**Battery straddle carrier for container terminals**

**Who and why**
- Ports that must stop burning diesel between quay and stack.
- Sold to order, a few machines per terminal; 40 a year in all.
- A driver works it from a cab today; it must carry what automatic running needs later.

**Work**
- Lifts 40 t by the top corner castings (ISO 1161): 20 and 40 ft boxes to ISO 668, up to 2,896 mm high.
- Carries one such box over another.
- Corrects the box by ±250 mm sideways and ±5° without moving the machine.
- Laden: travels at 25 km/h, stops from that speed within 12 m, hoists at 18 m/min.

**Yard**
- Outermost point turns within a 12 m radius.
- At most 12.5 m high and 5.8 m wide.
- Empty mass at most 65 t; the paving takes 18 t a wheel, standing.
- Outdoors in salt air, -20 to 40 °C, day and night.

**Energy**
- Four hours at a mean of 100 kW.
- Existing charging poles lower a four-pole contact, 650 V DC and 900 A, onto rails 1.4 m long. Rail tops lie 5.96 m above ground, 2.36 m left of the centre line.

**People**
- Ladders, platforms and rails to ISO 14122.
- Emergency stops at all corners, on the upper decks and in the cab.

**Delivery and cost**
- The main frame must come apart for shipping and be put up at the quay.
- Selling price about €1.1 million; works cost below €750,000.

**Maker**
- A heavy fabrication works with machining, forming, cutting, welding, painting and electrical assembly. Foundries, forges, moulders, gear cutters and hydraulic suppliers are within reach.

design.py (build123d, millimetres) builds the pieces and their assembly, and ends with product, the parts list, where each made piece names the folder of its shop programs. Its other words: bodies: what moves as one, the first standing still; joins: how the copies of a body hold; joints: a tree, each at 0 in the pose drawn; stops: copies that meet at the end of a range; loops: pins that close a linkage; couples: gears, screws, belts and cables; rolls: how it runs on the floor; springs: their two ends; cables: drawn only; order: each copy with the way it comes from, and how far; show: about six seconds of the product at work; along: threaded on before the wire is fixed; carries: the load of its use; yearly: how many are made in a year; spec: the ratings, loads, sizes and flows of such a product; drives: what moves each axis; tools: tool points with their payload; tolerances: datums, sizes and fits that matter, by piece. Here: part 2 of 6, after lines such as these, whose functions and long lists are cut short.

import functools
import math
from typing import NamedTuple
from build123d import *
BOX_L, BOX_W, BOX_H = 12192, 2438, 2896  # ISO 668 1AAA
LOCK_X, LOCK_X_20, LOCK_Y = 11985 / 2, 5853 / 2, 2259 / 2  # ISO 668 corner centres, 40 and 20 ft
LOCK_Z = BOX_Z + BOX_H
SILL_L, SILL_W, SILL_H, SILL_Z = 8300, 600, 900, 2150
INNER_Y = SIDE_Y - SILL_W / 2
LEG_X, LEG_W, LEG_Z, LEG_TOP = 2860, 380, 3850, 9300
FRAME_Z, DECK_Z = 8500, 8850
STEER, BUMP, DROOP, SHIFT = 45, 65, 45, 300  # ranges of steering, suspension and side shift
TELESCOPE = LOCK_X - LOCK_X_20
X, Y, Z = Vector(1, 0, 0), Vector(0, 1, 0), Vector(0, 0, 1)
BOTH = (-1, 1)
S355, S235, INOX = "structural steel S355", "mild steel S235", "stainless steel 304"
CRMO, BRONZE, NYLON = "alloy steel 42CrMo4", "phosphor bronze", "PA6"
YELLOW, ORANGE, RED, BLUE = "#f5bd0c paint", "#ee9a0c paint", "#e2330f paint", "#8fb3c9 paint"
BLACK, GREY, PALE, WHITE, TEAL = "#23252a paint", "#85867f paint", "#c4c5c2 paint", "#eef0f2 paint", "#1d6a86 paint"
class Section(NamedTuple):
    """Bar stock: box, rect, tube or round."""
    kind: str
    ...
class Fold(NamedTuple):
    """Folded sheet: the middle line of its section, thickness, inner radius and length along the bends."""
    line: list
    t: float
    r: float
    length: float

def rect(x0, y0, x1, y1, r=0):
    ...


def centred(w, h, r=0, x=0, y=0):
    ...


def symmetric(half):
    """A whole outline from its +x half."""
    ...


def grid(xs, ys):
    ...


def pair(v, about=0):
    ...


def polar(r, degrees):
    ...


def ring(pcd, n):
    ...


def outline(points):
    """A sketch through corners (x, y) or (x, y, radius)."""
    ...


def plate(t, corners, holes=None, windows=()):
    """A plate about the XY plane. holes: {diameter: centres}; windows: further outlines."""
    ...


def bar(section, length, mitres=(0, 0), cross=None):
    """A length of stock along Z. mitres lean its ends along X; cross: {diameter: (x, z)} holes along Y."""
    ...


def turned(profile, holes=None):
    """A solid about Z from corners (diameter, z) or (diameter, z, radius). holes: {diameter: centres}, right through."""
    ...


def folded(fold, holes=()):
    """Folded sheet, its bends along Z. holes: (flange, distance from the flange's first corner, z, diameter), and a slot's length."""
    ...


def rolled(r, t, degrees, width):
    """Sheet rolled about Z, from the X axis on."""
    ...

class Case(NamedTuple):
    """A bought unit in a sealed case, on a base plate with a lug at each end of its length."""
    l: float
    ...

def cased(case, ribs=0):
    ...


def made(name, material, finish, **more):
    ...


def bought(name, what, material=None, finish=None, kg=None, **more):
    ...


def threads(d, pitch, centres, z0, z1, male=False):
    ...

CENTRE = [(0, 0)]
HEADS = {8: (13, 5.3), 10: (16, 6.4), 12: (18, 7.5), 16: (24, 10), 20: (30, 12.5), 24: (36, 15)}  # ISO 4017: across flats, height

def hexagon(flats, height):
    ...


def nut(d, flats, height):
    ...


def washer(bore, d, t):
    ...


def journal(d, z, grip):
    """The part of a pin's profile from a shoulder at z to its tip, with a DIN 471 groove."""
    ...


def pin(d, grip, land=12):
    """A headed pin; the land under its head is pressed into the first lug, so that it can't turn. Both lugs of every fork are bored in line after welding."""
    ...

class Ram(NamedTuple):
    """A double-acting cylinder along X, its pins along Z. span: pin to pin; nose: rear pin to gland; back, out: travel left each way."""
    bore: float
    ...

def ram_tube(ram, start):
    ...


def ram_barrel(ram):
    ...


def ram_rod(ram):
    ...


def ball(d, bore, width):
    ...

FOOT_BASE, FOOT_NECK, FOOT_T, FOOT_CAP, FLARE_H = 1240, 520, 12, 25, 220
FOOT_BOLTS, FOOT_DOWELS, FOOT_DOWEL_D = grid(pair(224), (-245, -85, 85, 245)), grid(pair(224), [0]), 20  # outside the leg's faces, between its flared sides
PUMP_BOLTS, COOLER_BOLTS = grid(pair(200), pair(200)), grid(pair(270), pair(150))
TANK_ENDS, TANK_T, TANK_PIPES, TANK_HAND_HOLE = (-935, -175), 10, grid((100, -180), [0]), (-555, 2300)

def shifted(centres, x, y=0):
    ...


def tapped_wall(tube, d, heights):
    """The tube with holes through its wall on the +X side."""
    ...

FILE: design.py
@bought("Hydraulic power unit", "upright tank-top pump unit, AC motor 650 V 65 kW, load-sensing pump 190 l/min at 180 bar, with base seal, suction and return pipes, "
        "return filter, filler, breather and dipstick", "steel", TEAL, 450)
def make_hydraulic_power_unit():
    with BuildPart() as part:
        add(Pos(0, 0, 7.5) * plate(15, rect(-430, -240, 240, 240, 30), {18: PUMP_BOLTS}))
        add(turned([(0, 15), (400, 15), (400, 480, 40), (300, 520), (300, 640), (440, 660), (440, 880), (480, 890), (480, 1090, 60), (0, 1090)]))
        add(Pos(-320, 0, 0) * turned([(0, 15), (190, 15), (190, 400, 50), (0, 400)]))
        with BuildSketch():
            with Locations(*TANK_PIPES):
                Circle(38)
                Circle(35, mode=Mode.SUBTRACT)
        extrude(amount=120 - SILL_H)
    return part.part


@bought("Accumulator station", "brake and emergency steering accumulators 2 x 20 l, 210 bar, on a manifold", "steel", BLACK, 150)
def make_accumulator_station():
    with BuildPart() as part:
        add(Pos(0, 0, 7.5) * plate(15, centred(480, 480, 30), {18: PUMP_BOLTS}))
        with Locations(*grid(pair(115), [0])):
            add(turned([(0, 15), (90, 15), (90, 90), (220, 150, 40), (220, 800, 100), (0, 800)]))
    return part.part


@bought("Brake cooling set", "brake oil cooling set: 60 l tank, 24 V 400 W pump, filter and radiator", "steel", YELLOW, 140)
def make_brake_cooling_set():
    with BuildPart() as part:
        add(Pos(0, 0, 7.5) * plate(15, centred(600, 380, 20), {18: COOLER_BOLTS}))
        extrude(Plane.XY.offset(15) * outline(centred(440, 360, 30)), 450)
        add(Pos(0, 0, 465) * Rot(90, 0, 0) * plate(120, [(-220, 0), (220, 0), (250, 620, 50), (-250, 620, 50)], {360: [(0, 370)]}))
        add(turned([(0, 465), (170, 465), (170, 850, 40), (0, 850)]))
    return part.part


# ---------------------------------------------------------------- legs
LEG_T, PAD_T, PAD_Z = 10, 30, 8450
LEG_BASE = LEG_Z + FOOT_CAP
RAIL = Section("box", 120, 140, 12)
RAIL_Y, RAIL_Z = INNER_Y - RAIL.h, 1350
FRAME_SEAT, FRAME_SHIM = 20, 5
FRAME_BOLTS = grid(pair(155), (8530, 8760, 8990, 9220))
CLEAT_OFF, CLEAT_HOLES = 45, {"motor": (-245, 38), "signal": (-195, 18), "oil": (-150, 44), "feeder": (-95, 44), "pilot": (-55, 16)}  # across the leg, diameter
CLEAT_LEVELS = (4500, 6200, 7900)


@made("Leg base", S355, BLUE)
def make_leg_base():
    return plate(FOOT_CAP, centred(FOOT_NECK, SILL_W), {26: FOOT_BOLTS, FOOT_DOWEL_D: FOOT_DOWELS}, [centred(160, 400, 60)])


@made("Leg side", S355, BLUE)
def make_leg_side():
    return plate(LEG_T, symmetric([(FOOT_NECK / 2 - 5, LEG_BASE), (LEG_W / 2, LEG_Z + FLARE_H, 200), (LEG_W / 2, LEG_TOP - LEG_T)]))


@made("Leg face", S355, BLUE)
def make_leg_face():
    return plate(LEG_T, rect(LEG_T - SILL_W / 2, LEG_BASE, SILL_W / 2 - LEG_T, LEG_TOP - LEG_T))


@made("Leg diaphragm", S355, BLUE)
def make_leg_diaphragm():
    return plate(LEG_T, centred(LEG_W - 2 * LEG_T, SILL_W - 2 * LEG_T, 25), windows=[centred(180, 380, 80)])


@made("Leg cap", S355, BLUE)
def make_leg_cap():
    return plate(LEG_T, centred(LEG_W, SILL_W))


@made("Leg pad", S355, BLUE)
def make_leg_pad():
    return plate(PAD_T, rect(-LEG_W / 2, PAD_Z, LEG_W / 2, LEG_TOP - LEG_T), {24: FRAME_BOLTS})


@made("Leg guide", S355, BLACK)
def make_leg_guide():
    return bar(RAIL, PAD_Z - FRAME_SEAT - LEG_Z)


@made("Frame seat", S355, BLACK)
def make_frame_seat():
    """Caps the guide; the top frame stands on it while its bolts go in."""
    return plate(FRAME_SEAT, centred(RAIL.w, RAIL.h))


@made("Frame shim", S235, "zinc steel")
def make_frame_shim():
    """Fills the room that the top frame needs to go in between the legs; its thickness is picked to suit."""
    return plate(FRAME_SHIM, rect(-LEG_W / 2, PAD_Z, LEG_W / 2, LEG_TOP - LEG_T), {28: FRAME_BOLTS})


@made("Sill guide", S355, BLACK)
def make_sill_guide():
    return bar(RAIL, LEG_Z - RAIL_Z)


@bought("Cable clamp", "five-way split cable and hose clamp, rubber lined, on a weld plate", "steel", BLACK, 2.4)
def make_cable_clamp():
    holes = {size: [(CLEAT_OFF, y) for y, d in CLEAT_HOLES.values() if d == size] for _, size in CLEAT_HOLES.values()}
    with BuildPart() as part:
        add(plate(30, [(0, -290), (2 * CLEAT_OFF, -290, 8), (2 * CLEAT_OFF, -20, 8), (0, -20)], holes))
        with Locations(*[Location((2 * CLEAT_OFF, y, 0), (0, 90, 0)) for y in (-273, -37)]):
            add(hexagon(*HEADS[10]))  # its two halves are drawn as one
    return part.part


# ---------------------------------------------------------------- top frame
CROSS_W, CROSS_FLANGE, CROSS_WEB, CROSS_END, DIAPHRAGM_T = 240, 16, 10, 25, 15
CROSS_Y = INNER_Y - PAD_T - FRAME_SHIM - CROSS_END
CROSS_IN, CROSS_OUT = pair(CROSS_W / 2, LEG_X)
SIDE_BEAM, JOIST = Section("box", 200, DECK_Z - FRAME_Z, 10), Section("box", 150, 250, 8)
DECK_Y, DECK_X, DECK_T = 1700, -720, 10
JOISTS = (-2050, -960, -480, 1325)
ROPE_D, SHEAVE_D = 22, 440
FALL_Y = 1130  # middle of each lifting beam sheave
LIVE_Y = {1: FALL_Y - SHEAVE_D / 2, -1: FALL_Y + SHEAVE_D / 2}  # where the front and the rear ropes come down
ROPE_ANCHOR_BOLTS = grid([0], pair(95))
TRAY = Fold(symmetric([(200, 300), (200, 0)]), 3, 5, 3430)
TRAY_AT = (-385, 1150, DECK_Z - JOIST.h - 300)
BEACON_AT = (-LEG_X - 230, -2200)
FLOODLIGHT, FLOODLIGHT_Y, CAMERA = Case(200, 160, 110), 450, Case(80, 70, 80)  # under each cross beam


@made("Cross beam bottom flange", S355, BLACK)
def make_cross_beam_bottom_flange():
    tapped = [(0, y + a) for y in pair(FLOODLIGHT_Y) for a, _ in FLOODLIGHT.holes] + [(0, a) for a, _ in CAMERA.holes]
    return plate(CROSS_FLANGE, centred(CROSS_W, 2 * CROSS_Y), {70: [(0, s * y) for s in BOTH for y in LIVE_Y.values()], 10: tapped})


@made("Cross beam top flange", S355, BLACK)
def make_cross_beam_top_flange():
    ropes = [(0, s * y) for s in BOTH for y in LIVE_Y.values()]
    return plate(CROSS_FLANGE, centred(CROSS_W, 2 * CROSS_Y), {70: ropes, 16: [p for at in ropes for p in shifted(ROPE_ANCHOR_BOLTS, *at)]})


@made("Cross beam web", S355, BLACK)
def make_cross_beam_web():
    return plate(CROSS_WEB, rect(-CROSS_Y, FRAME_Z + CROSS_FLANGE, CROSS_Y, LEG_TOP - CROSS_FLANGE))


@made("Cross beam sheave web", S355, BLACK)
def make_cross_beam_sheave_web():
    """The front sheaves reach through it, each between two diaphragms, so that their ropes run low over the deck."""
    slots = [centred(CHEEK_GAP + 4, 500, 12, y, TOP_SHEAVE_Z[1]) for y in pair(LIVE_Y[1])]
    return plate(CROSS_WEB, rect(-CROSS_Y, FRAME_Z + CROSS_FLANGE, CROSS_Y, LEG_TOP - CROSS_FLANGE), windows=slots)


@made("Cross beam stiffener", S355, BLACK)
def make_cross_beam_stiffener():
    """Carries a side beam's top flange through the cross beam, as two diaphragms carry its webs: 55 MPa under full braking."""
    return plate(DIAPHRAGM_T, centred(CROSS_W - 2 * CROSS_WEB, SIDE_BEAM.w - 2 * DIAPHRAGM_T))


@made("Cross beam diaphragm", S355, BLACK)
def make_cross_beam_diaphragm():
    return plate(DIAPHRAGM_T, centred(CROSS_W - 2 * CROSS_WEB, LEG_TOP - FRAME_Z - 2 * CROSS_FLANGE, 25))


@made("Cross beam end plate", S355, BLACK)
def make_cross_beam_end_plate():
    return plate(CROSS_END, rect(-LEG_W / 2, PAD_Z, LEG_W / 2, LEG_TOP), {26: FRAME_BOLTS})


@made("Side beam", S355, BLACK)
def make_side_beam():
    return bar(SIDE_BEAM, 2 * CROSS_IN)


@made("Joist", S355, BLACK)
def make_joist():
    return bar(JOIST, 2 * (DECK_Y - SIDE_BEAM.w))


@made("Cable tray", S235, GREY)
def make_cable_tray():
    return folded(TRAY)


BEACON = Case(110, 110, 120)


@made("Beacon shelf", S355, YELLOW)
def make_beacon_shelf():
    return plate(10, rect(-110, -90, 110, 400, 20), {10: BEACON.holes})


@bought("Beacon", "red LED warning beacon with sounder 24 V 15 W", "PC", "red plastic", 1.2)
def make_beacon():
    with BuildPart() as part:
        add(cased(BEACON))
        add(turned([(0, BEACON.h), (96, BEACON.h), (90, BEACON.h + 170, 35), (0, BEACON.h + 170)]))
    return part.part


@bought("Floodlight", "LED floodlight 24 V 70 W, IP67", "aluminium", BLACK, 2.8)
def make_floodlight():
    return cased(FLOODLIGHT, 1)


@bought("Camera", "wide-angle camera 24 V 5 W, heated, IP69K", "aluminium", BLACK, 0.5)
def make_camera():
    with BuildPart() as part:
        add(cased(CAMERA))
        add(turned([(0, CAMERA.h), (50, CAMERA.h), (50, CAMERA.h + 30, 20), (0, CAMERA.h + 30)]))
    return part.part


# ---------------------------------------------------------------- hoist
DRUM_X, WINCH_Z = -1150, 9290
FAST_GEARS, SLOW_GEARS = (76, 608), (100, 700)  # pitch diameters of the gearbox's two stages, 56:1 in all
LAYSHAFT_X = DRUM_X - sum(SLOW_GEARS) / 2 - 1
MOTOR_X = LAYSHAFT_X - sum(FAST_GEARS) / 2 - 1
BED_T, GEARBOX_W, GEARBOX_FOOT, OUTPUT_D = 25, 440, 30, 140
GEARBOX_BOLTS = grid((-2190, -1500, -805), pair(275))
HOIST_MOTOR_BOLTS, HOIST_MOTOR_L = ring(500, 8), 620  # IEC flange FF500
DRUM, DRUM_D = Section("tube", 457, wall=20), 500  # the tube, and the diameter at the middle of the rope
DRUM_Y, DRUM_L, DRUM_FLANGE = 300, 1200, 25
ROPE_PITCH, GROOVE_R, GROOVE_DEPTH = 25, 11.7, 8.5  # DIN 15061 helical groove for 22 mm rope
GROOVES, ROPE_TURNS = 12, 8  # turns of the groove, and of the rope as drawn; the lift takes 7.3, and three always stay on
SHELL_D, SHELL_L = DRUM_D - ROPE_D + 2 * GROOVE_DEPTH, ROPE_PITCH * (GROOVES + 0.5)
# The rear ropes stray 3.9 degrees at most from the helix and from their sheaves' planes, the front ones 1.9; ISO 16625 allows 4
ROPE_CLAMPS = {end: y - 190 for end, y in LIVE_Y.items()}
CLAMP_L, CLAMP_H, CLAMP_HOLES = 105, 35, (-35, -80)
CLAMP_BOLTS = [y + off for y in ROPE_CLAMPS.values() for off in CLAMP_HOLES]
KEY_W, KEY_TOP = 36, 78.4  # DIN 6885 key for a 140 shaft
HUB_Y, HUB_L = GEARBOX_W / 2 + 15, 200
DRUM_RIM, COUPLING_D, COUPLING_BOLTS = 600, 300, ring(540, 8)
COUPLING_FACE = DRUM_Y - DRUM_FLANGE - HUB_Y
DRUM_JOURNAL = [(0, -DRUM_FLANGE), (220, -DRUM_FLANGE), (220, 15), (120, 25), (120, 45), (100.02, 45), (100.02, 122), (94, 125), (0, 125)]
PLUMMER_Y, PLUMMER_H, PLUMMER_FOOT, PLUMMER_BOLTS = DRUM_Y + DRUM_L + DRUM_FLANGE + 75, 125, 30, grid(pair(160), [0])
PEDESTAL, PEDESTAL_L, PEDESTAL_FOOT_W = Section("box", 250, 100, 10), 420, SIDE_BEAM.w - 2 * SIDE_BEAM.corner  # the foot spans the beam's flat top
TOP_SHEAVE_X, TOP_SHEAVE_Z = LEG_X - SHEAVE_D / 2, {1: 8790, -1: 9570}  # front and rear
CHEEK_T, CHEEK_GAP, SHEAVE_PIN_D = 20, 100, 80
SHEAVE_PIN = pin(SHEAVE_PIN_D, CHEEK_GAP + 2 * CHEEK_T)
CHEEK_SCREWS = ring(140, 4)  # take the boring fixture
SHEAVE_RIM = 490
ROPE_KEEPER = (SHEAVE_RIM / 2 + 6, 4, 80, CHEEK_GAP)  # radius, thickness, arc and width


@made("Winch bed", S355, BLACK)
def make_winch_bed():
    return plate(BED_T, rect(-2260, -330, -750, 330, 30), {24: GEARBOX_BOLTS}, [rect(-1900, -150, -1080, 150, 80)])


HOIST_GEARBOX = "two-stage helical hoist gearbox 56:1, 75 kN m, two inputs, two keyed outputs, absolute encoder and limit switch"


@bought("Hoist gearbox case", HOIST_GEARBOX, "cast iron", BLACK, 800,
        threads=[t for s in BOTH for t in threads(16, 2, shifted(HOIST_MOTOR_BOLTS, MOTOR_X, WINCH_Z), s * GEARBOX_W / 2, s * (GEARBOX_W / 2 - 30))])
def make_hoist_gearbox_case():
    foot = DECK_Z + BED_T
    with BuildPart() as part:
        add(plate(GEARBOX_W, [(-2230, foot), (-765, foot), (-765, WINCH_Z + 390, 300), (-2230, WINCH_Z + 390, 300)],
                  {OUTPUT_D + 0.2: [(DRUM_X, WINCH_Z)], 100.2: grid((MOTOR_X, LAYSHAFT_X), [WINCH_Z])}))
        add(plate(GEARBOX_W - 100, rect(-2150, foot + 40, -790, WINCH_Z + 365, 280)), mode=Mode.SUBTRACT)
        add(Pos(0, foot + GEARBOX_FOOT / 2, 0) * Rot(90, 0, 0) * plate(GEARBOX_FOOT, rect(-2230, -320, -765, 320), {26: GEARBOX_BOLTS}))
        with Locations(*[(x, y, s * GEARBOX_W / 2) for x, y in shifted(HOIST_MOTOR_BOLTS, MOTOR_X, WINCH_Z) for s in BOTH]):
            Cylinder(8, 60, mode=Mode.SUBTRACT)
    return part.part


def gear_shaft(d, reach, *gears):
    """A shaft with a collar inside each wall of the gearbox; gears: (diameter, from, to)."""
    wall = GEARBOX_W / 2 - 50.2
    end = [(min(d, *[g[0] for g in gears]) - 2, wall - 50), (d + 10, wall - 50), (d + 10, wall), (d, wall), (d, reach), (0, reach)]
    teeth = [p for pitch, z0, z1 in gears for p in ((end[0][0], z0), (pitch, z0), (pitch, z1), (end[0][0], z1))]
    return turned([*[(size, -z) for size, z in reversed(end)], *teeth, *end])


FAST_FACE, SLOW_FACE = (-115, -35), (-25, 115)


@bought("Hoist gearbox output", HOIST_GEARBOX, "steel", "ground steel", 380)
def make_hoist_gearbox_output():
    with BuildPart() as part:
        add(gear_shaft(OUTPUT_D + 0.09, HUB_Y + HUB_L - 5, (SLOW_GEARS[1], *SLOW_FACE)))
        with Locations(*[(KEY_TOP - 10.4, 0, s * (HUB_Y + HUB_L / 2)) for s in BOTH]):
            Box(20, KEY_W - 0.04, HUB_L - 20)
        with Locations(*[(0, 0, z) for z in pair(HUB_Y - 6)]):
            Cylinder(OUTPUT_D / 2 + 12, 12)  # shoulders for the couplings
    return part.part


@bought("Hoist gearbox layshaft", HOIST_GEARBOX, "steel", "ground steel", 150)
def make_hoist_gearbox_layshaft():
    return gear_shaft(100, GEARBOX_W / 2 - 2, (FAST_GEARS[1], *FAST_FACE), (SLOW_GEARS[0], *SLOW_FACE))


@bought("Hoist gearbox input", HOIST_GEARBOX, "steel", "ground steel", 18)
def make_hoist_gearbox_input():
    with BuildPart() as part:
        add(gear_shaft(100, GEARBOX_W / 2 - 2, (FAST_GEARS[0], *FAST_FACE)))
        with Locations((0, 0, -GEARBOX_W / 2), (0, 0, GEARBOX_W / 2 - 85)):
            add(hexagon(55, 85), mode=Mode.SUBTRACT)  # spline
    return part.part


HOIST_MOTOR = "squirrel-cage hoist motor 650 V 110 kW, 700 N m, 1500 rpm, with encoder and spring-applied disc brake 1600 N m"


@bought("Hoist motor stator", HOIST_MOTOR, "cast iron", BLACK, 290)
def make_hoist_motor_stator():
    with BuildPart() as part:
        add(turned([(75.1, 0), (550, 0), (550, 15), (410, 15), (410, HOIST_MOTOR_L), (75.1, HOIST_MOTOR_L), (75.1, HOIST_MOTOR_L - 50),
                    (282, HOIST_MOTOR_L - 50), (282, 50), (75.1, 50)], {18: HOIST_MOTOR_BOLTS}))
        with BuildSketch(Plane.XY.offset(110)):
            with PolarLocations(212, 18):
                Rectangle(26, 12)
        extrude(amount=HOIST_MOTOR_L - 150)
        with Locations((-245, 0, 300)):
            Box(110, 200, 200)  # terminal box
    return part.part


@bought("Hoist motor rotor", HOIST_MOTOR, "steel", "bright steel", 170)
def make_hoist_motor_rotor():
    with BuildPart() as part:
        add(turned([(0, -2), (75, -2), (75, 50.2), (100, 50.2), (100, 110), (280, 110), (280, 510), (100, 510), (100, HOIST_MOTOR_L - 50.2), (75, HOIST_MOTOR_L - 50.2),
                    (75, HOIST_MOTOR_L + 20), (340, HOIST_MOTOR_L + 20), (340, HOIST_MOTOR_L + 40), (0, HOIST_MOTOR_L + 40)]))
        add(Pos(0, 0, -82) * hexagon(55.03, 80))  # spline
    return part.part


@bought("Hoist motor brake", HOIST_MOTOR, "steel", GREY, 60)
def make_hoist_motor_brake():
    return turned([(d, HOIST_MOTOR_L + z, *r) for d, z, *r in ((200, 0), (430, 0), (430, 130, 15), (100, 130), (100, 200, 10), (0, 200), (0, 40.5), (350, 40.5), (350, 19.5), (200, 19.5))])


@made("Drum", S355, BLACK)
def make_drum():
    return tapped_wall(bar(DRUM, DRUM_L), 16, [y - DRUM_Y for y in CLAMP_BOLTS])  # the lathe can't swing it, so its grooves are in welded-on shells


def grooved_shell(left):
    """Its two halves are drawn down onto the tube and welded; they are drawn as one"""
    r = (DRUM_D - ROPE_D) / 2 + GROOVE_R
    with BuildPart() as turn:
        with BuildSketch(Plane.XZ):
            with Locations((r, 0)):
                Circle(GROOVE_R)
        sweep(path=Edge.make_helix(ROPE_PITCH, ROPE_PITCH, r, lefthand=left), is_frenet=True)
    with BuildPart() as part:
        add(turned([(DRUM.w + 0.1, -CLAMP_L), (SHELL_D, -CLAMP_L), (SHELL_D, SHELL_L), (DRUM.w + 0.1, SHELL_L)]))
        for k in range(GROOVES):
            add(Pos(0, 0, ROPE_PITCH * (k - 0.5)) * Rot(0, 0, 180) * turn.part, mode=Mode.SUBTRACT)
    return tapped_wall(part.part, 18, CLAMP_HOLES)


@bought("Left grooved shell", "split weld-on drum shell, 12 turns of left-hand helical groove for 22 mm rope, pitch 25", "steel", "blackened steel", 73)
def make_left_grooved_shell():
    return grooved_shell(True)


@bought("Right grooved shell", "split weld-on drum shell, 12 turns of right-hand helical groove for 22 mm rope, pitch 25", "steel", "blackened steel", 73)
def make_right_grooved_shell():
    return grooved_shell(False)


@bought("Rope clamp", "drum rope clamp for 22 mm rope, two M16 bolts", "steel", "zinc steel", 1.9)
def make_rope_clamp():
    with BuildPart() as part:
        add(Pos(0, 0, CLAMP_H / 2) * plate(CLAMP_H, rect(-35, -CLAMP_L, 35, 11, 5), {18: grid([0], CLAMP_HOLES)}))
        with Locations((0, 5, 0)):
            Box(70, ROPE_D + 10, 2 * (ROPE_D - GROOVE_DEPTH - 1), mode=Mode.SUBTRACT)
    return part.part


@made("Drum flange", S355, BLACK)
def make_drum_flange():
    with BuildPart() as part:
        Cylinder(DRUM_RIM / 2, DRUM_FLANGE)
        Hole(110.15)
    return part.part


@made("Drum drive flange", S355, BLACK)
def make_drum_drive_flange():
    with BuildPart() as part:
        Cylinder(DRUM_RIM / 2, DRUM_FLANGE)
        Hole(COUPLING_D / 2 + 0.25)
        with Locations(*COUPLING_BOLTS):
            Hole(13)
    return part.part


# Each drum lies on two supports that can tilt, this coupling and a spherical bearing, so neither its welds nor its pedestal strain the gearbox
DRUM_COUPLING = "barrel drum coupling 50 kN m, 130 kN radial, 1.5 degrees of tilt, 4 mm of end float, bore 140 H7 with keyway"


@bought("Drum coupling hub", DRUM_COUPLING, "steel", BLACK, 38)
def make_drum_coupling_hub():
    with BuildPart() as part:
        add(turned([(OUTPUT_D + 4, 0), (220, 0), (220, 25), (250, 25), (250, 65), (220, 65), (220, HUB_L), (OUTPUT_D, HUB_L), (OUTPUT_D, 2)]))  # its barrels are drawn as a ring
        extrude(outline(rect(0, -KEY_W / 2, KEY_TOP, KEY_W / 2)), HUB_L, mode=Mode.SUBTRACT)
    return part.part


@bought("Drum coupling sleeve", DRUM_COUPLING, "steel", BLACK, 52, threads=threads(24, 3, COUPLING_BOLTS, COUPLING_FACE, 10))
def make_drum_coupling_sleeve():
    return turned([(226, 10), (DRUM_RIM, 10), (DRUM_RIM, COUPLING_FACE), (COUPLING_D, COUPLING_FACE), (COUPLING_D, 78), (COUPLING_D - 4, 80), (226, 80),
                   (226, 69), (250, 69), (250, 21), (226, 21)], {24: COUPLING_BOLTS})


@made("Drum journal", S355, BLACK)
def make_drum_journal():
    return turned(DRUM_JOURNAL)


PLUMMER = "plummer block with spherical roller bearing 23220, bore 100"


@bought("Drum bearing housing", PLUMMER, "cast iron", BLACK, 30)
def make_drum_bearing_housing():
    with BuildPart() as part:
        add(Pos(0, 0, PLUMMER_FOOT / 2) * plate(PLUMMER_FOOT, centred(400, 100, 15), {26: PLUMMER_BOLTS}))
        add(Rot(90, 0, 0) * plate(90, symmetric([(120, 0), (120, PLUMMER_H + 120, 110)]), {150.2: [(0, PLUMMER_H)]}))
    return part.part


@bought("Drum bearing inner ring", PLUMMER, "bearing steel 100Cr6", "ground steel", 4)
def make_drum_bearing_inner_ring():
    return turned(washer(100, 150, 60))


@made("Pedestal", S355, BLACK)
def make_pedestal():
    return bar(PEDESTAL, WINCH_Z - PLUMMER_H - 2 * BED_T - DECK_Z)


@made("Pedestal foot", S355, BLACK)
def make_pedestal_foot():
    """Takes the pedestal's moment out to the side beam's webs."""
    return plate(BED_T, centred(PEDESTAL_L, PEDESTAL_FOOT_W, 30))


@made("Pedestal top", S355, BLACK)
def make_pedestal_top():
    return plate(BED_T, centred(PEDESTAL_L, 130, 15), {24: PLUMMER_BOLTS, 30: CENTRE})


SHEAVE = "rope sheave 440 for 22 mm rope, hardened groove, with sealed cylindrical roller bearing SL04 5016, bore 80"


@bought("Sheave", SHEAVE, "steel", BLACK, 38)
def make_sheave():
    half = [(110.2, 30), (170, 30), (170, 12), (380, 12), (400, 32), (SHEAVE_RIM, 32)]
    with BuildPart() as part:
        add(turned([*half, (SHEAVE_RIM, 20), (SHEAVE_D, 11.7), (SHEAVE_D - ROPE_D, 5), (SHEAVE_D - ROPE_D, -5), (SHEAVE_D, -11.7), (SHEAVE_RIM, -20), *[(d, -z) for d, z in reversed(half)]]))
    return part.part


@bought("Sheave bearing inner ring", SHEAVE, "bearing steel 100Cr6", "ground steel", 4)
def make_sheave_bearing_inner_ring():
    half = [(110, 30.2), (125, 30.2), (125, CHEEK_GAP / 2 - 0.3), (SHEAVE_PIN_D, CHEEK_GAP / 2 - 0.3)]
    return turned([*half, *[(d, -z) for d, z in reversed(half)]])


@made("Sheave pin", CRMO, "zinc steel")
def make_sheave_pin():
    return turned(SHEAVE_PIN)


def top_cheek(end, corners):
    centre = (TOP_SHEAVE_X, TOP_SHEAVE_Z[end])
    return plate(CHEEK_T, corners, {SHEAVE_PIN_D: [centre], 5.5: shifted(CHEEK_SCREWS, *centre)})


@made("Top sheave cheek", S355, BLACK)
def make_top_sheave_cheek():
    z = TOP_SHEAVE_Z[-1]
    return top_cheek(-1, [(CROSS_OUT - 15, LEG_TOP), (TOP_SHEAVE_X + 250, z + 265, 220), (TOP_SHEAVE_X - 30, z + 265, 40), (TOP_SHEAVE_X - 120, z, 150), (CROSS_IN - 60, LEG_TOP - 100),
                          (CROSS_IN, LEG_TOP - 100), (CROSS_IN, LEG_TOP)])


@made("Front sheave cheek", S355, BLACK)
def make_front_sheave_cheek():
    z = TOP_SHEAVE_Z[1]
    return top_cheek(1, [(CROSS_IN, z - 260), (CROSS_IN, z + 270), (TOP_SHEAVE_X - 30, z + 270, 40), (TOP_SHEAVE_X - 125, z - 50, 120), (TOP_SHEAVE_X + 30, z - 260, 40)])


@made("Rope keeper", S235, BLACK)
def make_rope_keeper():
    """Lies 6 off the sheave's rim, so that a slack rope stays in its groove."""
    return rolled(*ROPE_KEEPER)


@bought("Rope anchor", "adjustable wedge socket for 22 mm rope on a ring load cell 150 kN", "steel", "zinc steel", 14)
def make_rope_anchor():
    with BuildPart() as part:
        add(Pos(0, 0, 7.5) * plate(15, centred(130, 240, 30), {18: ROPE_ANCHOR_BOLTS}))
        add(turned([(0, 15), (125, 15), (125, 90), (48, 90), (48, 260), (0, 260)]))
        add(Pos(0, 0, 90) * hexagon(75, 70))
    return part.part


# ---------------------------------------------------------------- lifting beams and side shift
LIFT = Section("box", 250, 300, 16)
LIFT_Z = 5465  # middle of the beam
LOW_SHEAVE_Z = LIFT_Z + LIFT.h / 2 + 270
PAD_H, PAD_PLAY, PAD_SPIGOT, SHIM = 20, 0.5, 40, 4  # a pad's height includes its shim, which is peeled to set the play
PAD_ROOM = PAD_H + PAD_PLAY
SHOE_T, SHOE_H, SHOE_L, HOLDER_T, SHOE_ROW = 30, 460, 132, 25, 70
SHOE_PADS, HOLDER_BOLTS = grid([SHOE_ROW], pair(140)), grid([SHOE_ROW], (-205, -75, 75, 205))
SHOE_PLAY, GAUGE_PLAY = 3, 5  # each side, along and across the carrier: room for the welded guides' scatter and the portal's bending
SHOE_X = RAIL.w / 2 + SHOE_PLAY + PAD_H  # inner face of each cheek
LIFT_Y = RAIL_Y - GAUGE_PLAY - PAD_H - SHOE_T
CARRIAGE, BLOCK, HANGER_Y = Section("rect", 400, 40), Section("rect", 220, 60), 470
CARRIAGE_X, CARRIAGE_Y = LIFT.w / 2 + PAD_ROOM, HANGER_Y + BLOCK.w / 2  # inner face of each side, and its ends
CARRIAGE_TOP = LIFT_Z + LIFT.h / 2 + PAD_ROOM
CARRIAGE_Z = CARRIAGE_TOP - CARRIAGE.w
CARRIAGE_BOLTS, CARRIAGE_PADS = pair(60), grid(pair(HANGER_Y), pair(75, LIFT_Z))
SHIFT_X, SHIFT_ANCHOR, SHIFT_LUG_T, LUG_T = 275, -1270, 20, 15
# 240 kN on dry pads at a friction of 0.4 take 120 kN, side pads included; full skew adds 11 as the links lift the load, and a 5 % cross slope 12
SHIFT_RAM = Ram(140, 70, 165, -SHIFT_ANCHOR, 860, SHIFT + 5, SHIFT + 5, 50, 60)  # pushes and pulls 208 kN, or 185 after the valve's 20 bar
SHIFT_GAP = SHIFT_RAM.eye_w + 1
BEAM_LUG_ROOT, BEAM_LUG_TOE, BEAM_LUG_WAIST = 720, 8, 65  # its length on the beam, and its height at the ends and beside the barrel
SHIFT_PIN = pin(SHIFT_RAM.pin, SHIFT_GAP + 2 * SHIFT_LUG_T)
# The spreader hangs on four links with spherical eyes. It swings on them to find the container, and tilts onto it as the ropes go slack.
HANGER_L, HANGER_R, HANGER_T = 210, 72, 35
HANGER_RING_D, HANGER_RING_W, HANGER_BALL_D, HANGER_BALL_W = 90, 36, 80, 56  # ISO 12240-1 series G, bore 50
HANGER_D, HANGER_GAP, HANGER_LUG_T = 50, 80, 25  # a link can lean 16 degrees in its forks; with a swing buffer squeezed by 20 it leans 12
HANGER_GRIP = HANGER_GAP + 2 * HANGER_LUG_T
HANGER_PIN = pin(HANGER_D, HANGER_GRIP, 20)
HANGER_SPACER = washer(HANGER_D + 0.2, 58, (HANGER_GAP - HANGER_BALL_W) / 2 - 0.2)
NOSE_TOP, NOSE_T = 4895, 50
NOSE_Z, HANGER_LOW = NOSE_TOP - NOSE_T, NOSE_TOP + 50
HANGER_HIGH = HANGER_LOW + HANGER_L
FLOAT_X, FLOAT_Y, SWING_BUFFER_D, SWING_BUFFER_H = 60, 25, 170, 110  # free swing each way, until the nose plates meet the king pins' buffers
KING_D, KING_L = 80, CARRIAGE_Z - NOSE_TOP - 45
KING_PIN = [(0, 0), (110, 0), (110, KING_L), *journal(KING_D, KING_L, SWING_BUFFER_H)]
GUIDE_PAD_D, SLIDE_PAD_D = 80, 190


def pad(d, h=PAD_H, spigot=8):
    """A wear pad. Its spigot is driven into its plate, and is longer than the play in front of it, so that what runs on it keeps it there."""
    return [(0, -h), (d - 6, -h), (d, 3 - h), (d, -SHIM), (PAD_SPIGOT + 0.08, -SHIM), (PAD_SPIGOT + 0.08, spigot - 2), (PAD_SPIGOT - 2, spigot), (0, spigot)]


SMALL_PAD, LARGE_PAD, LONG_PAD = pad(GUIDE_PAD_D), pad(SLIDE_PAD_D), pad(GUIDE_PAD_D, PAD_H + SHOE_T)
GAUGE_PAD = pad(GUIDE_PAD_D, spigot=SHOE_T + 2 * GAUGE_PLAY)
SHIFT_PAD, SHIFT_PAD_L, KEEPER_T = Section("rect", 180, PAD_H), 160, 12


@bought("Guide shim", "laminated peel shim 41 x 80 x 4", INOX, "stainless steel", 0.12)
def make_guide_shim():
    return turned(washer(PAD_SPIGOT + 1, GUIDE_PAD_D, -SHIM))


@bought("Slide shim", "laminated peel shim 41 x 190 x 4", INOX, "stainless steel", 0.85)
def make_slide_shim():
    return turned(washer(PAD_SPIGOT + 1, SLIDE_PAD_D, -SHIM))


@made("Guide pad", NYLON, "black plastic")
def make_guide_pad():
    return turned(SMALL_PAD)


@made("Slide pad", NYLON, "black plastic")
def make_slide_pad():
    return turned(LARGE_PAD)


@made("Gauge pad", NYLON, "black plastic")
def make_gauge_pad():
    """Guides a lifting beam sideways. Slid out against its rail with the beam pushed right over, its spigot still fills the shoe's back."""
    return turned(GAUGE_PAD)


@made("Shift pad", NYLON, "black plastic")
def make_shift_pad():
    return bar(SHIFT_PAD, SHIFT_PAD_L)


@made("Shift pad keeper", S355, BLACK)
def make_shift_pad_keeper():
    """The pocket of a shift pad, with room for it to swell. Its edge takes the pad's 48 kN of drag at 22 MPa."""
    return plate(KEEPER_T, centred(SHIFT_PAD.w + 60, BLOCK.w - 16, 10), windows=[centred(SHIFT_PAD.w + 1.5, SHIFT_PAD_L + 1.5)])


@made("Lifting beam", S355, BLACK)
def make_lifting_beam():
    return bar(LIFT, 2 * LIFT_Y)


@made("Shoe back", S355, BLACK)
def make_shoe_back():
    return plate(SHOE_T, centred(LIFT.w + 30, SHOE_H, 20), {PAD_SPIGOT: CENTRE})

@made("Shoe cheek", S355, BLACK)
def make_shoe_cheek():
    return plate(SHOE_T, [(0, -SHOE_H / 2), (SHOE_L, -SHOE_H / 2, 30), (SHOE_L, SHOE_H / 2, 30), (0, SHOE_H / 2)], {GUIDE_PAD_D + 3: SHOE_PADS, 16: HOLDER_BOLTS})


@made("Pad holder", S355, BLACK)
def make_pad_holder():
    """Unbolts from the outside of a shoe's cheek, and brings its two pads and their shims with it."""
    return plate(HOLDER_T, rect(25, -SHOE_H / 2, SHOE_L - 10, SHOE_H / 2, 25), {PAD_SPIGOT: SHOE_PADS, 18: HOLDER_BOLTS})


@made("Shoe pad", NYLON, "black plastic")
def make_shoe_pad():
    return turned(LONG_PAD)


@made("Beam sheave cheek", S355, BLACK)
def make_beam_sheave_cheek():
    return plate(CHEEK_T, symmetric([(240, LIFT_Z + LIFT.h / 2), (80, LOW_SHEAVE_Z + 110, 80)]), {SHEAVE_PIN_D: [(0, LOW_SHEAVE_Z)], 5.5: shifted(CHEEK_SCREWS, 0, LOW_SHEAVE_Z)})


def lug(reach, r, holes):
    """A lug whose hole lies at the origin, and whose root lies reach behind it."""
    return plate(SHIFT_LUG_T, [(-reach, -2 * r), (-reach / 2, -r - 12), (r, -r, 0.8 * r), (r, r, 0.8 * r), (-reach / 2, r + 12), (-reach, 2 * r)], holes)


@made("Beam lug", S355, BLACK)
def make_beam_lug():
    """Its long root spreads the cylinder's moment along the beam's wall."""
    root, half, r = LIFT.w / 2 - SHIFT_X, BEAM_LUG_ROOT / 2, SHIFT_RAM.pin
    corners = [(root, -half), (root + BEAM_LUG_TOE, -half), (r, -r, 0.8 * r), (r, r, 0.8 * r), (root + BEAM_LUG_WAIST, r, 0.8 * r), (root + BEAM_LUG_TOE, half), (root, half)]
    return plate(SHIFT_LUG_T, corners, {SHIFT_RAM.pin: CENTRE})


@made("Carriage lug", S355, BLACK)
def make_carriage_lug():
    return lug(SHIFT_X - CARRIAGE_X - CARRIAGE.h, 50, {SHIFT_RAM.pin: CENTRE})


@made("Carriage floor", S355, BLACK)
def make_carriage_floor():
    return bar(BLOCK, 2 * CARRIAGE_X)


@made("Carriage side", S355, BLACK)
def make_carriage_side():
    with BuildPart() as part:
        add(bar(CARRIAGE, 2 * CARRIAGE_Y, cross={PAD_SPIGOT: [(z - CARRIAGE_Z - CARRIAGE.w / 2, CARRIAGE_Y + y) for y, z in CARRIAGE_PADS]}))
        with BuildSketch(Plane.YZ.offset(CARRIAGE.w / 2)):
            with Locations(*[(0, y + off) for y, off in grid(pair(HANGER_Y, CARRIAGE_Y), CARRIAGE_BOLTS)]):
                Circle(10)
        extrude(amount=-42, mode=Mode.SUBTRACT)
    return part.part


@made("Carriage top", S355, BLACK)
def make_carriage_top():
    half = CARRIAGE_X + CARRIAGE.h
    return bar(BLOCK, 2 * half, cross={22: grid(CARRIAGE_BOLTS, pair(half - CARRIAGE.h / 2, half))})


SHIFT_CYLINDER = "hydraulic cylinder 140/70 x 610, eye ends for 50 mm pins, stroke encoder, holding valve, 180 bar, piston side relieved at 135 bar"


@bought("Shift cylinder barrel", SHIFT_CYLINDER, "steel", BLACK, 51)
def make_shift_cylinder_barrel():
    return ram_barrel(SHIFT_RAM)


@bought("Shift cylinder rod", SHIFT_CYLINDER, "steel, hard chromed", "chrome", 34)
def make_shift_cylinder_rod():
    return ram_rod(SHIFT_RAM)


@made("Shift pin", CRMO, "zinc steel")
def make_shift_pin():
    return turned(SHIFT_PIN)


@made("Hanger link", S355, RED)
def make_hanger_link():
    """120 kN with the rated load, which is 64 MPa beside its eyes."""
    with BuildPart() as part:
        with BuildSketch():
            SlotCenterToCenter(HANGER_L, 2 * HANGER_R)
            with GridLocations(HANGER_L, 0, 2, 1):
                Circle(HANGER_RING_D / 2, mode=Mode.SUBTRACT)
        extrude(amount=HANGER_T / 2, both=True)
    return part.part


HANGER_BEARING = "maintenance-free spherical plain bearing GEH 50, 50 x 90 x 56, sealed, 17 degrees of tilt"


@bought("Hanger bearing ring", HANGER_BEARING, "bearing steel 100Cr6", "blackened steel", 0.6)
def make_hanger_bearing_ring():
    with BuildPart() as part:
        Cylinder((HANGER_RING_D + 0.04) / 2, HANGER_RING_W)
        chamfer(part.edges().filter_by(GeomType.CIRCLE), 1)
        Sphere(HANGER_BALL_D / 2 + 0.1, mode=Mode.SUBTRACT)
    return part.part


@bought("Hanger bearing ball", HANGER_BEARING, "bearing steel 100Cr6", "chrome", 1)
def make_hanger_bearing_ball():
    return ball(HANGER_BALL_D, HANGER_D, HANGER_BALL_W)


@made("Hanger spacer", S355, "zinc steel")
def make_hanger_spacer():
    return turned(HANGER_SPACER)


def hanger_lug(reach):
    return plate(HANGER_LUG_T, symmetric([(115, -reach), (60, 65, 55)]), {HANGER_D: CENTRE})


@made("Upper hanger lug", S355, BLACK)
def make_upper_hanger_lug():
    return hanger_lug(CARRIAGE_Z - HANGER_HIGH)


@made("Lower hanger lug", S355, ORANGE)
def make_lower_hanger_lug():
    return hanger_lug(HANGER_LOW - NOSE_TOP)


@made("Hanger pin", CRMO, "zinc steel")
def make_hanger_pin():
    return turned(HANGER_PIN)


@made("King pin", S355, BLACK)
def make_king_pin():
    return turned(KING_PIN)


@bought("Swing buffer", "rubber buffer roller 170 x 110 on a steel sleeve, bore 80", "rubber NR", "black rubber", 3.2)
def make_swing_buffer():
    return turned([(KING_D, 0), (SWING_BUFFER_D, 0, 12), (SWING_BUFFER_D, SWING_BUFFER_H, 12), (KING_D, SWING_BUFFER_H)])


# ---------------------------------------------------------------- spreader
BOOM_W, BOOM_H = 300, 500
BOOM_FLANGE, BOOM_WEB, BOOM_LEDGE = 25, 12, 12  # the webs stand back, so that their 8 mm fillet welds lie 4 inside the flanges' edges
BOOM_BAR, BOOM_WEB_Y = Section("rect", BOOM_W, BOOM_FLANGE), (BOOM_W - BOOM_WEB) / 2 - BOOM_LEDGE
BOOM_Z, BOOM_L = 4450, 5460
BODY_X, BODY_END, BODY_FLANGE, BODY_WEB, BODY_SPINE = 2675, 25, 15, 12, 12
BODY_TOP_FLANGE = 20  # it is in tension, and the booms' tails press on it
BOOM_Y = BODY_SPINE / 2 + PAD_ROOM + BOOM_W / 2
BODY_Y = BOOM_Y + BOOM_W / 2 + PAD_ROOM  # inner face of each web
BODY_FLOOR, BODY_ROOF = pair(BOOM_H / 2 + PAD_ROOM, BOOM_Z)
BODY_TOP, BODY_SIDE = BODY_ROOF + BODY_TOP_FLANGE, BODY_Y + BODY_WEB
# At 40 ft a loaded boom bears with 570 kN at the mouth and 370 kN under the roof, on a strip under each of its webs: 16 MPa at most
STRIP, STRIP_L, STRIP_BEVEL, MOUTH_STRIP, ROOF_STRIP = Section("rect", PAD_H + 8, 70), 340, 30, 2480, 600
STRIP_Y, DOUBLER_T = pair((BOOM_W - STRIP.h) / 2, -BOOM_Y), 40
FLOOR_PADS, ROOF_PADS = grid((600, -1500), [-BOOM_Y]), [(2560, -BOOM_Y)]  # carry only the boom itself
SIDE_PADS = grid((*pair(80, MOUTH_STRIP), *pair(80, ROOF_STRIP)), pair(BOOM_H / 2 - 26, BOOM_Z))  # they run on the edges of the boom's flanges
RIB_T, RIB_Z, NOSE_BACK = 40, 4500, 2620
TELE_Z, TELE_FLANGE, TELE_BOLTS = BOOM_Z + 60, 15, grid(pair(60), pair(60))
TELE_RAM = Ram(100, 80, 120, 3400 + TELESCOPE, 3250, TELESCOPE + 5, 5, 50, 80)  # pushes and pulls 51 kN; fully out it buckles at 275, or 138 if its flange gave way like a pin
TELE_PIN_X = TELE_RAM.span - BODY_X - BODY_END
TELE_PIN, BOSS_D = pin(TELE_RAM.pin, BOOM_W), 75
BOSS_L = (BOOM_W - TELE_RAM.eye_w) / 2 - 5
END_W, END_WEB, END_FLOOR = 230, 15, 25
END_DRAIN_D, END_DRAINS = 30, grid([0], pair(700))  # let out the rain that falls into the open tips
LANDING_GAP = 16  # between the end beams and a hanging container
END_Z, END_TIP, END_TOP, END_CREST = LOCK_Z + LANDING_GAP, 4330, 4720, 420
END_DECK = END_Z + END_FLOOR
BOOM_X = LOCK_X - END_W / 2 - BOOM_L
END_COVER = Fold(symmetric([(760, 4540), (END_CREST - 5, END_TOP - 12)]), 12, 36, END_W - 2 * END_WEB)
MID_X, MID_Y, MID_Z, MID_TOP, MID_T = 360, 1210, 4090, 4730, 10
REEL_AT, REEL_BOLTS = (2170, 4690), grid(pair(195), [-130])
SPREADER_VALVES = Case(720, 440, 320)


def both_booms(centres):
    return [(s * x, s * y) for s in BOTH for x, y in centres]


@made("Spreader bottom flange", S355, ORANGE)
def make_spreader_bottom_flange():
    return plate(BODY_FLANGE, centred(2 * BODY_X, 2 * BODY_SIDE + 160), {PAD_SPIGOT: both_booms(FLOOR_PADS + grid([MOUTH_STRIP], STRIP_Y))})


@made("Spreader top flange", S355, BLACK)
def make_spreader_top_flange():
    return plate(BODY_TOP_FLANGE, centred(2 * BODY_X, 2 * BODY_SIDE), {PAD_SPIGOT: both_booms(ROOF_PADS + grid([ROOF_STRIP], STRIP_Y)), 10: SPREADER_VALVES.holes})


@made("Pad doubler", S355, BLACK)
def make_pad_doubler():
    """Backs a flange from spine to web where the wear strips bear on it."""
    return plate(DOUBLER_T, centred(STRIP_L + 30, BODY_Y - BODY_SPINE / 2, 20))


@made("Wear strip", NYLON, "black plastic")
def make_wear_strip():
    """Its spigot is driven into the flange, and the two side pads beside it keep it in line."""
    back = PAD_H - STRIP.w / 2
    with BuildPart() as part:
        add(bar(STRIP, STRIP_L, (-STRIP_BEVEL, STRIP_BEVEL)))
        split(bisect_by=Plane.YZ.offset(back), keep=Keep.BOTTOM)
        with BuildSketch(Plane((back, 0, STRIP_L / 2), z_dir=X)):
            Circle((PAD_SPIGOT + 0.08) / 2)
        extrude(amount=STRIP.w - PAD_H)
        chamfer(part.edges().sort_by(Axis.X)[-1], 1)
    return part.part


@made("Spreader web", S355, ORANGE)
def make_spreader_web():
    holes = {PAD_SPIGOT: SIDE_PADS, 10: shifted(REEL_BOLTS, -REEL_AT[0], REEL_AT[1])}
    return plate(BODY_WEB, rect(-BODY_X, BODY_FLOOR, BODY_X, BODY_ROOF), holes, [centred(400, 220, 105, s * x, TELE_Z - 40) for s in BOTH for x in (860, 1730)])


@made("Spreader spine", S355, ORANGE)
def make_spreader_spine():
    return plate(BODY_SPINE, rect(-BODY_X, BODY_FLOOR, BODY_X, BODY_ROOF), {PAD_SPIGOT: [(s * x, z) for s in BOTH for x, z in SIDE_PADS]})


@made("Spreader mouth", S355, ORANGE)
def make_spreader_mouth():
    """One boom runs out through it, and the other boom's cylinder is bolted to it."""
    holes = {TELE_RAM.tube + 2: [(BOOM_Y, TELE_Z)], 16: shifted(TELE_BOLTS, BOOM_Y, TELE_Z)}
    corners = symmetric([(BODY_SIDE + 90, BODY_FLOOR - 120, 10), (BODY_SIDE + 90, RIB_Z - 100), (BODY_SIDE, RIB_Z - 10), (BODY_SIDE, BODY_TOP)])
    return plate(BODY_END, corners, holes, [centred(BOOM_W + 30, BOOM_H + 12, 14, -BOOM_Y, BOOM_Z)])


@made("Nose rib", S355, ORANGE)
def make_nose_rib():
    """Lies on the web, and reaches over the drawn-in end beam."""
    under = END_TOP + 30
    return plate(RIB_T, [(2400, RIB_Z), (BODY_X + BODY_END, RIB_Z), (2740, under, 30), (LEG_X + 100, under), (LEG_X + 180, NOSE_Z), (NOSE_BACK, NOSE_Z), (2400, BODY_TOP)])


@made("Nose plate", S355, ORANGE)
def make_nose_plate():
    """The links' eyes hang into its slots, and the swing buffer into its window."""
    slots = [centred(2 * HANGER_R + 50, HANGER_GAP, 25, y=y) for y in pair(HANGER_Y)]
    return plate(NOSE_T, rect(NOSE_BACK - LEG_X, -585, 230, 585, 40), windows=[*slots, centred(SWING_BUFFER_D + 2 * FLOAT_X, SWING_BUFFER_D + 2 * FLOAT_Y, 80)])


@made("Lifting eye", S355, ORANGE)
def make_lifting_eye():
    return plate(25, symmetric([(130, 0), (110, 340, 80)]), windows=[centred(90, 170, 40, y=180)])


@made("Centre housing side", S355, ORANGE)
def make_centre_housing_side():
    corners = [(BODY_SIDE, BODY_FLOOR), (BODY_SIDE + 120, BODY_FLOOR), (MID_Y - 300, MID_Z), (MID_Y - MID_T, MID_Z), (MID_Y - MID_T, MID_TOP - MID_T), (BODY_SIDE, MID_TOP - MID_T)]
    return plate(MID_T, corners, windows=[centred(480, 300, 100, 800, BOOM_Z)])


@made("Centre housing top", S355, BLACK)
def make_centre_housing_top():
    return plate(MID_T, rect(-MID_X, BODY_SIDE, MID_X, MID_Y - MID_T))


@made("Centre housing face", S355, ORANGE)
def make_centre_housing_face():
    return plate(MID_T, rect(-MID_X, MID_Z, MID_X, MID_TOP + 130, 40), {50: grid(pair(150), [MID_TOP + 60])}, [centred(130, 340, 50, x, 4400) for x in pair(150)])


@bought("Spreader valve station", "spreader valve station: eight solenoid valves and a CANopen I/O module 24 V, under a guard", "steel", BLACK, 160)
def make_spreader_valve_station():
    with BuildPart() as part:
        add(cased(SPREADER_VALVES))
        with Locations(*grid(pair(140), [0])):
            add(Rot(90, 0, 0) * plate(400, symmetric([(110, SPREADER_VALVES.h), (110, SPREADER_VALVES.h + 160, 60)])))
    return part.part


@bought("Hose reel", "spring reel with 4 m of twin hose and sensor cable", "steel", ORANGE, 28)
def make_hose_reel():
    with BuildPart() as part:
        add(Pos(0, 0, 5) * plate(10, rect(-220, -170, 220, 20, 20), {11: REEL_BOLTS}))
        add(turned([(0, 10), (330, 10), (330, 150, 25), (120, 150), (100, 175), (0, 175)]))
    return part.part


@made("Boom boss", S355, ORANGE)
def make_boom_boss():
    return turned(washer(TELE_RAM.pin, BOSS_D - 0.3, BOSS_L))


@made("Boom flange", S355, ORANGE)
def make_boom_flange():
    """Of bright flat bar, whose smooth edges are the side pads' track."""
    return bar(BOOM_BAR, BOOM_L)


@made("Boom web", S355, ORANGE)
def make_boom_web():
    half = BOOM_H / 2 - BOOM_FLANGE
    return plate(BOOM_WEB, rect(0, -half, BOOM_L, half), {BOSS_D: [(TELE_PIN_X - BOOM_X, TELE_Z - BOOM_Z)]})


TELESCOPE_CYLINDER = "hydraulic cylinder 100/80 x 3076, rear flange, rod eye 50, stroke encoder, holding valve, 180 bar, piston side relieved at 65 bar"


@bought("Telescope cylinder barrel", TELESCOPE_CYLINDER, "steel", BLACK, 98)
def make_telescope_cylinder_barrel():
    with BuildPart() as part:
        add(ram_tube(TELE_RAM, 0))
        add(Pos(-TELE_FLANGE / 2, 0, 0) * Rot(0, 90, 0) * plate(TELE_FLANGE, centred(165, 165, 20), {18: TELE_BOLTS}))
    return part.part


@bought("Telescope cylinder rod", TELESCOPE_CYLINDER, "steel, hard chromed", "chrome", 132)
def make_telescope_cylinder_rod():
    return ram_rod(TELE_RAM)


@made("Boom pin", CRMO, "zinc steel")
def make_boom_pin():
    return turned(TELE_PIN)


LOCK_VALVE, LOCK_VALVE_AT = Case(140, 100, 60), (480, 4520)
LANDING_AT, LOCK_SWITCH_Z, LOCK_SWITCH_D = (-60, -60), 174, 18  # from each twistlock: its landing pin, over the corner casting, and that pin's sensor
LOCK_SWITCH_REACH = 23  # through the web, to 2 short of the lifted pin's collar


@made("End beam web", S355, ORANGE)
def make_end_beam_web():
    holes = {10: shifted(LOCK_VALVE.holes, *LOCK_VALVE_AT), LOCK_SWITCH_D: grid(pair(LOCK_Y + LANDING_AT[1]), [LOCK_Z + LOCK_SWITCH_Z])}
    return plate(END_WEB, symmetric([(BOX_W / 2, END_Z), (BOX_W / 2, END_TIP, 60), (END_CREST, END_TOP, 60)]), holes)


@bought("Twistlock valve", "solenoid valve 24 V with CANopen sensor inputs, IP67", "steel", BLACK, 5)
def make_twistlock_valve():
    return cased(LOCK_VALVE)


@made("End beam floor", S355, ORANGE)
def make_end_beam_floor():
    ways = [centred(HEAD_L + 2 * LOCK_FLOAT, HEAD_FLATS + 2 * LOCK_FLOAT, 20, y=y) for y in pair(LOCK_Y)]
    return plate(END_FLOOR, centred(END_W - 2 * END_WEB, BOX_W), {PLUNGER_D + 2: grid(LANDING_AT[:1], pair(LOCK_Y + LANDING_AT[1])), END_DRAIN_D: END_DRAINS}, ways)


@made("End beam diaphragm", S355, ORANGE)
def make_end_beam_diaphragm():
    return plate(END_WEB, rect(END_WEB - END_W / 2, END_DECK, END_W / 2 - END_WEB, END_TOP - 25, 20))


@made("End beam cover", S355, YELLOW)
def make_end_beam_cover():
    return folded(END_COVER)


@made("Corner plate", S355, ORANGE)
def make_corner_plate():
    """Closes the end beam, and has the eye for slinging damaged boxes."""
    corners = [(END_W / 2, END_Z), (END_W / 2, END_TIP - 40, 20), (-300, END_TIP - 40, 100), (-300, END_Z + 40, 100), (-END_W / 2, END_Z)]
    return plate(END_WEB, corners, {80: [(-190, END_Z + 160)]})


# Twistlock, for the ISO 1161 top aperture of 124.5 x 63.5 in a wall of 28.5. Heights from the container's top
CASTING_WALL, HEAD_L, HEAD_FLATS, SHANK_D, LOCK_THREAD = 28.5, 100, 58, 50, 48
LOCK_SEAT, LOCK_NUT_Z, CRANK_Z, CRANK_T, CRANK_R, CRANK_D, CRANK_FLATS = 75, 95, 140, 15, 70, 38, 28
HEAD_BLEND, RELIEF_D, RELIEF_R, RELIEF_Z = 6, 43.6, 2, (LOCK_NUT_Z - 12, LOCK_NUT_Z - 2)  # the radius under the head, and the thread's rounded relief
TWISTLOCK = [(0, -82), (30, -82), (HEAD_L, -46), (HEAD_L, -CASTING_WALL), (SHANK_D, -CASTING_WALL, HEAD_BLEND), (SHANK_D, RELIEF_Z[0]), *[(RELIEF_D, z, RELIEF_R) for z in RELIEF_Z],
             (LOCK_THREAD, RELIEF_Z[1]), (LOCK_THREAD, CRANK_Z - 2), (LOCK_THREAD - 4, CRANK_Z), (CRANK_D, CRANK_Z), (CRANK_D, CRANK_Z + CRANK_T - 0.5), (0, CRANK_Z + CRANK_T - 0.5)]
LOCK_FLOAT, LOCK_DECK, NECK_D, NECK_Z, LOCK_RING_D, LOCK_BALL_R = 6, END_DECK - LOCK_Z, 57, 30, 76, 90
LOCK_SLEEVE = [(SHANK_D + 0.2, HEAD_BLEND - CASTING_WALL), (SHANK_D + 4.2, 2 - CASTING_WALL), (HEAD_L, 2 - CASTING_WALL), (HEAD_L, NECK_Z),
               (NECK_D, NECK_Z), (NECK_D, LOCK_SEAT - 2), (NECK_D - 2, LOCK_SEAT), (SHANK_D + 0.2, LOCK_SEAT)]
LOCK_HOUSING = [(LOCK_RING_D, LOCK_DECK), (114, LOCK_DECK), (114, LOCK_SEAT + 4), (100.3, LOCK_SEAT + 4), (100.3, LOCK_SEAT), (LOCK_RING_D, LOCK_SEAT)]
LOCK_RAM, LOCK_BALL_W = Ram(32, 20, 42, 346, 205, 99.5, 0.5, 20, 12, 29), 16  # GE 20 eyes; the ends of its stroke are the stops for locked and open
LOCK_RAM_Z = CRANK_Z + CRANK_T + 16 + LOCK_BALL_W / 2
CRANK_STUD = [(0, -CRANK_T + 2), (19.6, -CRANK_T + 2), (19.6, 0), (30, 0), (30, 16), *journal(LOCK_RAM.pin, 16, LOCK_BALL_W)]
LOCK_POST_H = LOCK_Z + LOCK_RAM_Z - LOCK_BALL_W / 2 - END_DECK
LOCK_POST = [(0, 0), (60, 0), (60, LOCK_POST_H - 40), (30, LOCK_POST_H - 14), (30, LOCK_POST_H), *journal(LOCK_RAM.pin, LOCK_POST_H, LOCK_BALL_W)]
# The landing pin's collar stands 12 deep in a notch of the crank, locked or open; only a corner casting that lifts the pin frees the crank
PLUNGER_D, PLUNGER_SHANK, PLUNGER_TIP, PLUNGER_LIFT, PLUNGER_ROOF, PLUNGER_TOP = 36, 24, 20, LANDING_GAP + 2, 105, 118
BLOCKER_D, BLOCKER_Z, BLOCKER_L, CRANK_DISC = 60, CRANK_Z + 3 - PLUNGER_TOP, 45, 136
LANDING_PIN = [(0, 0), (PLUNGER_D - 6, 0), (PLUNGER_D, 3), (PLUNGER_D, LOCK_DECK), (PLUNGER_SHANK, LOCK_DECK), (PLUNGER_SHANK, PLUNGER_TOP), *journal(PLUNGER_TIP, PLUNGER_TOP, BLOCKER_L)]
LANDING_GUIDE = [(PLUNGER_D + 0.5, LOCK_DECK), (48, LOCK_DECK), (48, PLUNGER_TOP), (PLUNGER_SHANK + 0.5, PLUNGER_TOP), (PLUNGER_SHANK + 0.5, PLUNGER_ROOF), (33, PLUNGER_ROOF),
                 (33, LOCK_DECK + PLUNGER_LIFT), (PLUNGER_D + 0.5, LOCK_DECK + PLUNGER_LIFT)]
BLOCKING_COLLAR = [(PLUNGER_TIP, 0), (29, 0), (29, BLOCKER_Z), (BLOCKER_D, BLOCKER_Z), (BLOCKER_D, BLOCKER_L), (PLUNGER_TIP, BLOCKER_L)]
LANDING_SPRING = {"wire": 3.5, "outer": 32, "active_coils": 8, "free_length": 80, "fitted_length": PLUNGER_ROOF - LOCK_DECK, "ends": "closed"}  # 115 N, and 230 N when landed


@made("Twistlock", CRMO, "zinc steel")
def make_twistlock():
    with BuildPart() as part:
        add(turned(TWISTLOCK))
        for z, flats, depth in ((HEAD_BLEND - CASTING_WALL, HEAD_FLATS, -HEAD_L), (CRANK_Z, CRANK_FLATS, CRANK_T)):
            with BuildSketch(Plane.XY.offset(z)):
                with Locations(*grid([0], pair(flats / 2 + 20))):
                    Rectangle(HEAD_L + 10, 40)
            extrude(amount=depth, mode=Mode.SUBTRACT)
        with Locations((0, 0, TWISTLOCK[-1][1])):
            Hole(6, 28)
    return part.part


@made("Twistlock sleeve", S355, "zinc steel")
def make_twistlock_sleeve():
    """Its oblong block has the open head's outline, and locates the container; its mouth is chamfered clear of the head's blend."""
    with BuildPart() as part:
        add(turned(LOCK_SLEEVE))
        with BuildSketch():
            with Locations(*grid([0], pair(HEAD_FLATS / 2 + 20))):
                Rectangle(HEAD_L + 10, 40)
        extrude(amount=NECK_Z, both=True, mode=Mode.SUBTRACT)
    return part.part


@made("Twistlock housing", S355, ORANGE)
def make_twistlock_housing():
    return turned(LOCK_HOUSING)


@bought("Centring ring", "rubber ring 57 x 76 x 25, 60 Shore A", "rubber CR", "black rubber", 0.07)
def make_centring_ring():
    return turned(washer(NECK_D - 0.08, LOCK_RING_D + 0.08, 25))


LOCK_BEARING = "spherical plain thrust bearing 50 x 100 x 20, 400 kN"


@bought("Twistlock thrust bearing", LOCK_BEARING, "bearing steel 100Cr6", "zinc steel", 0.5)
def make_twistlock_thrust_bearing():
    with BuildPart() as part:
        add(turned(washer(SHANK_D + 0.2, 96, LOCK_NUT_Z - LOCK_SEAT)))
        with Locations((0, 0, LOCK_BALL_R)):
            Sphere(LOCK_BALL_R, mode=Mode.INTERSECT)
    return part.part


@bought("Twistlock bearing cup", LOCK_BEARING, "bearing steel 100Cr6", "zinc steel", 0.4)
def make_twistlock_bearing_cup():
    with BuildPart() as part:
        add(turned(washer(60, 100, 14)))
        with Locations((0, 0, LOCK_BALL_R)):
            Sphere(LOCK_BALL_R + 0.05, mode=Mode.SUBTRACT)
    return part.part


@bought("Twistlock nut", "prevailing-torque lock nut M48 x 3, class 10", "steel", "zinc steel", 0.95, threads=threads(LOCK_THREAD, 3, CENTRE, 0, 38))
def make_twistlock_nut():
    return nut(LOCK_THREAD, 75, 38)


@made("Twistlock crank", S355, RED)
def make_twistlock_crank():
    with BuildPart() as part:
        add(plate(CRANK_T, [(0, -38), (CRANK_R + 24, -22, 18), (CRANK_R + 24, 22, 18), (0, 38)]))
        Cylinder(CRANK_DISC / 2, CRANK_T)
        with BuildSketch():
            Circle(CRANK_D / 2 + 0.15)
            Rectangle(2 * CRANK_D, CRANK_FLATS + 0.3, rotation=45, mode=Mode.INTERSECT)
            with Locations((CRANK_R, 0)):
                Circle(10)
            with Locations(*[polar(math.hypot(*LANDING_AT), angle) for angle in (180, 270)]):  # notches for locked and open
                Circle(BLOCKER_D / 2 + 1.5)
        extrude(amount=CRANK_T, both=True, mode=Mode.SUBTRACT)
    return part.part


@bought("Crank washer", "large washer ISO 7094 M12, 44 x 4", "steel", "zinc steel", 0.043)
def make_crank_washer():
    return turned(washer(13.5, 44, 4))


@made("Crank stud", S355, RED)
def make_crank_stud():
    return turned(CRANK_STUD)


@made("Lock cylinder post", S355, ORANGE)
def make_lock_cylinder_post():
    return turned(LOCK_POST)


LOCK_CYLINDER = "hydraulic cylinder 32/20 x 100, spherical eyes GE 20, position sensor, holding valve, 180 bar"


@bought("Lock cylinder barrel", LOCK_CYLINDER, "steel", BLACK, 1.4)
def make_lock_cylinder_barrel():
    return ram_barrel(LOCK_RAM)


@bought("Lock cylinder rod", LOCK_CYLINDER, "steel, hard chromed", "chrome", 0.6)
def make_lock_cylinder_rod():
    return ram_rod(LOCK_RAM)


@bought("Lock cylinder ball", LOCK_CYLINDER, "bearing steel", "chrome", 0.04)
def make_lock_cylinder_ball():
    return ball(LOCK_RAM.ball, LOCK_RAM.pin, LOCK_BALL_W)


@made("Landing pin", CRMO, "zinc steel")
def make_landing_pin():
    return turned(LANDING_PIN)


@made("Landing pin guide", S355, ORANGE)
def make_landing_pin_guide():
    return turned(LANDING_GUIDE)


@made("Landing spring", INOX, "stainless steel")
def make_landing_spring():
    return turned(washer(LANDING_SPRING["outer"] - 2 * LANDING_SPRING["wire"], LANDING_SPRING["outer"], LANDING_SPRING["fitted_length"]))


@made("Blocking collar", CRMO, "zinc steel")
def make_blocking_collar():
    return turned(BLOCKING_COLLAR)
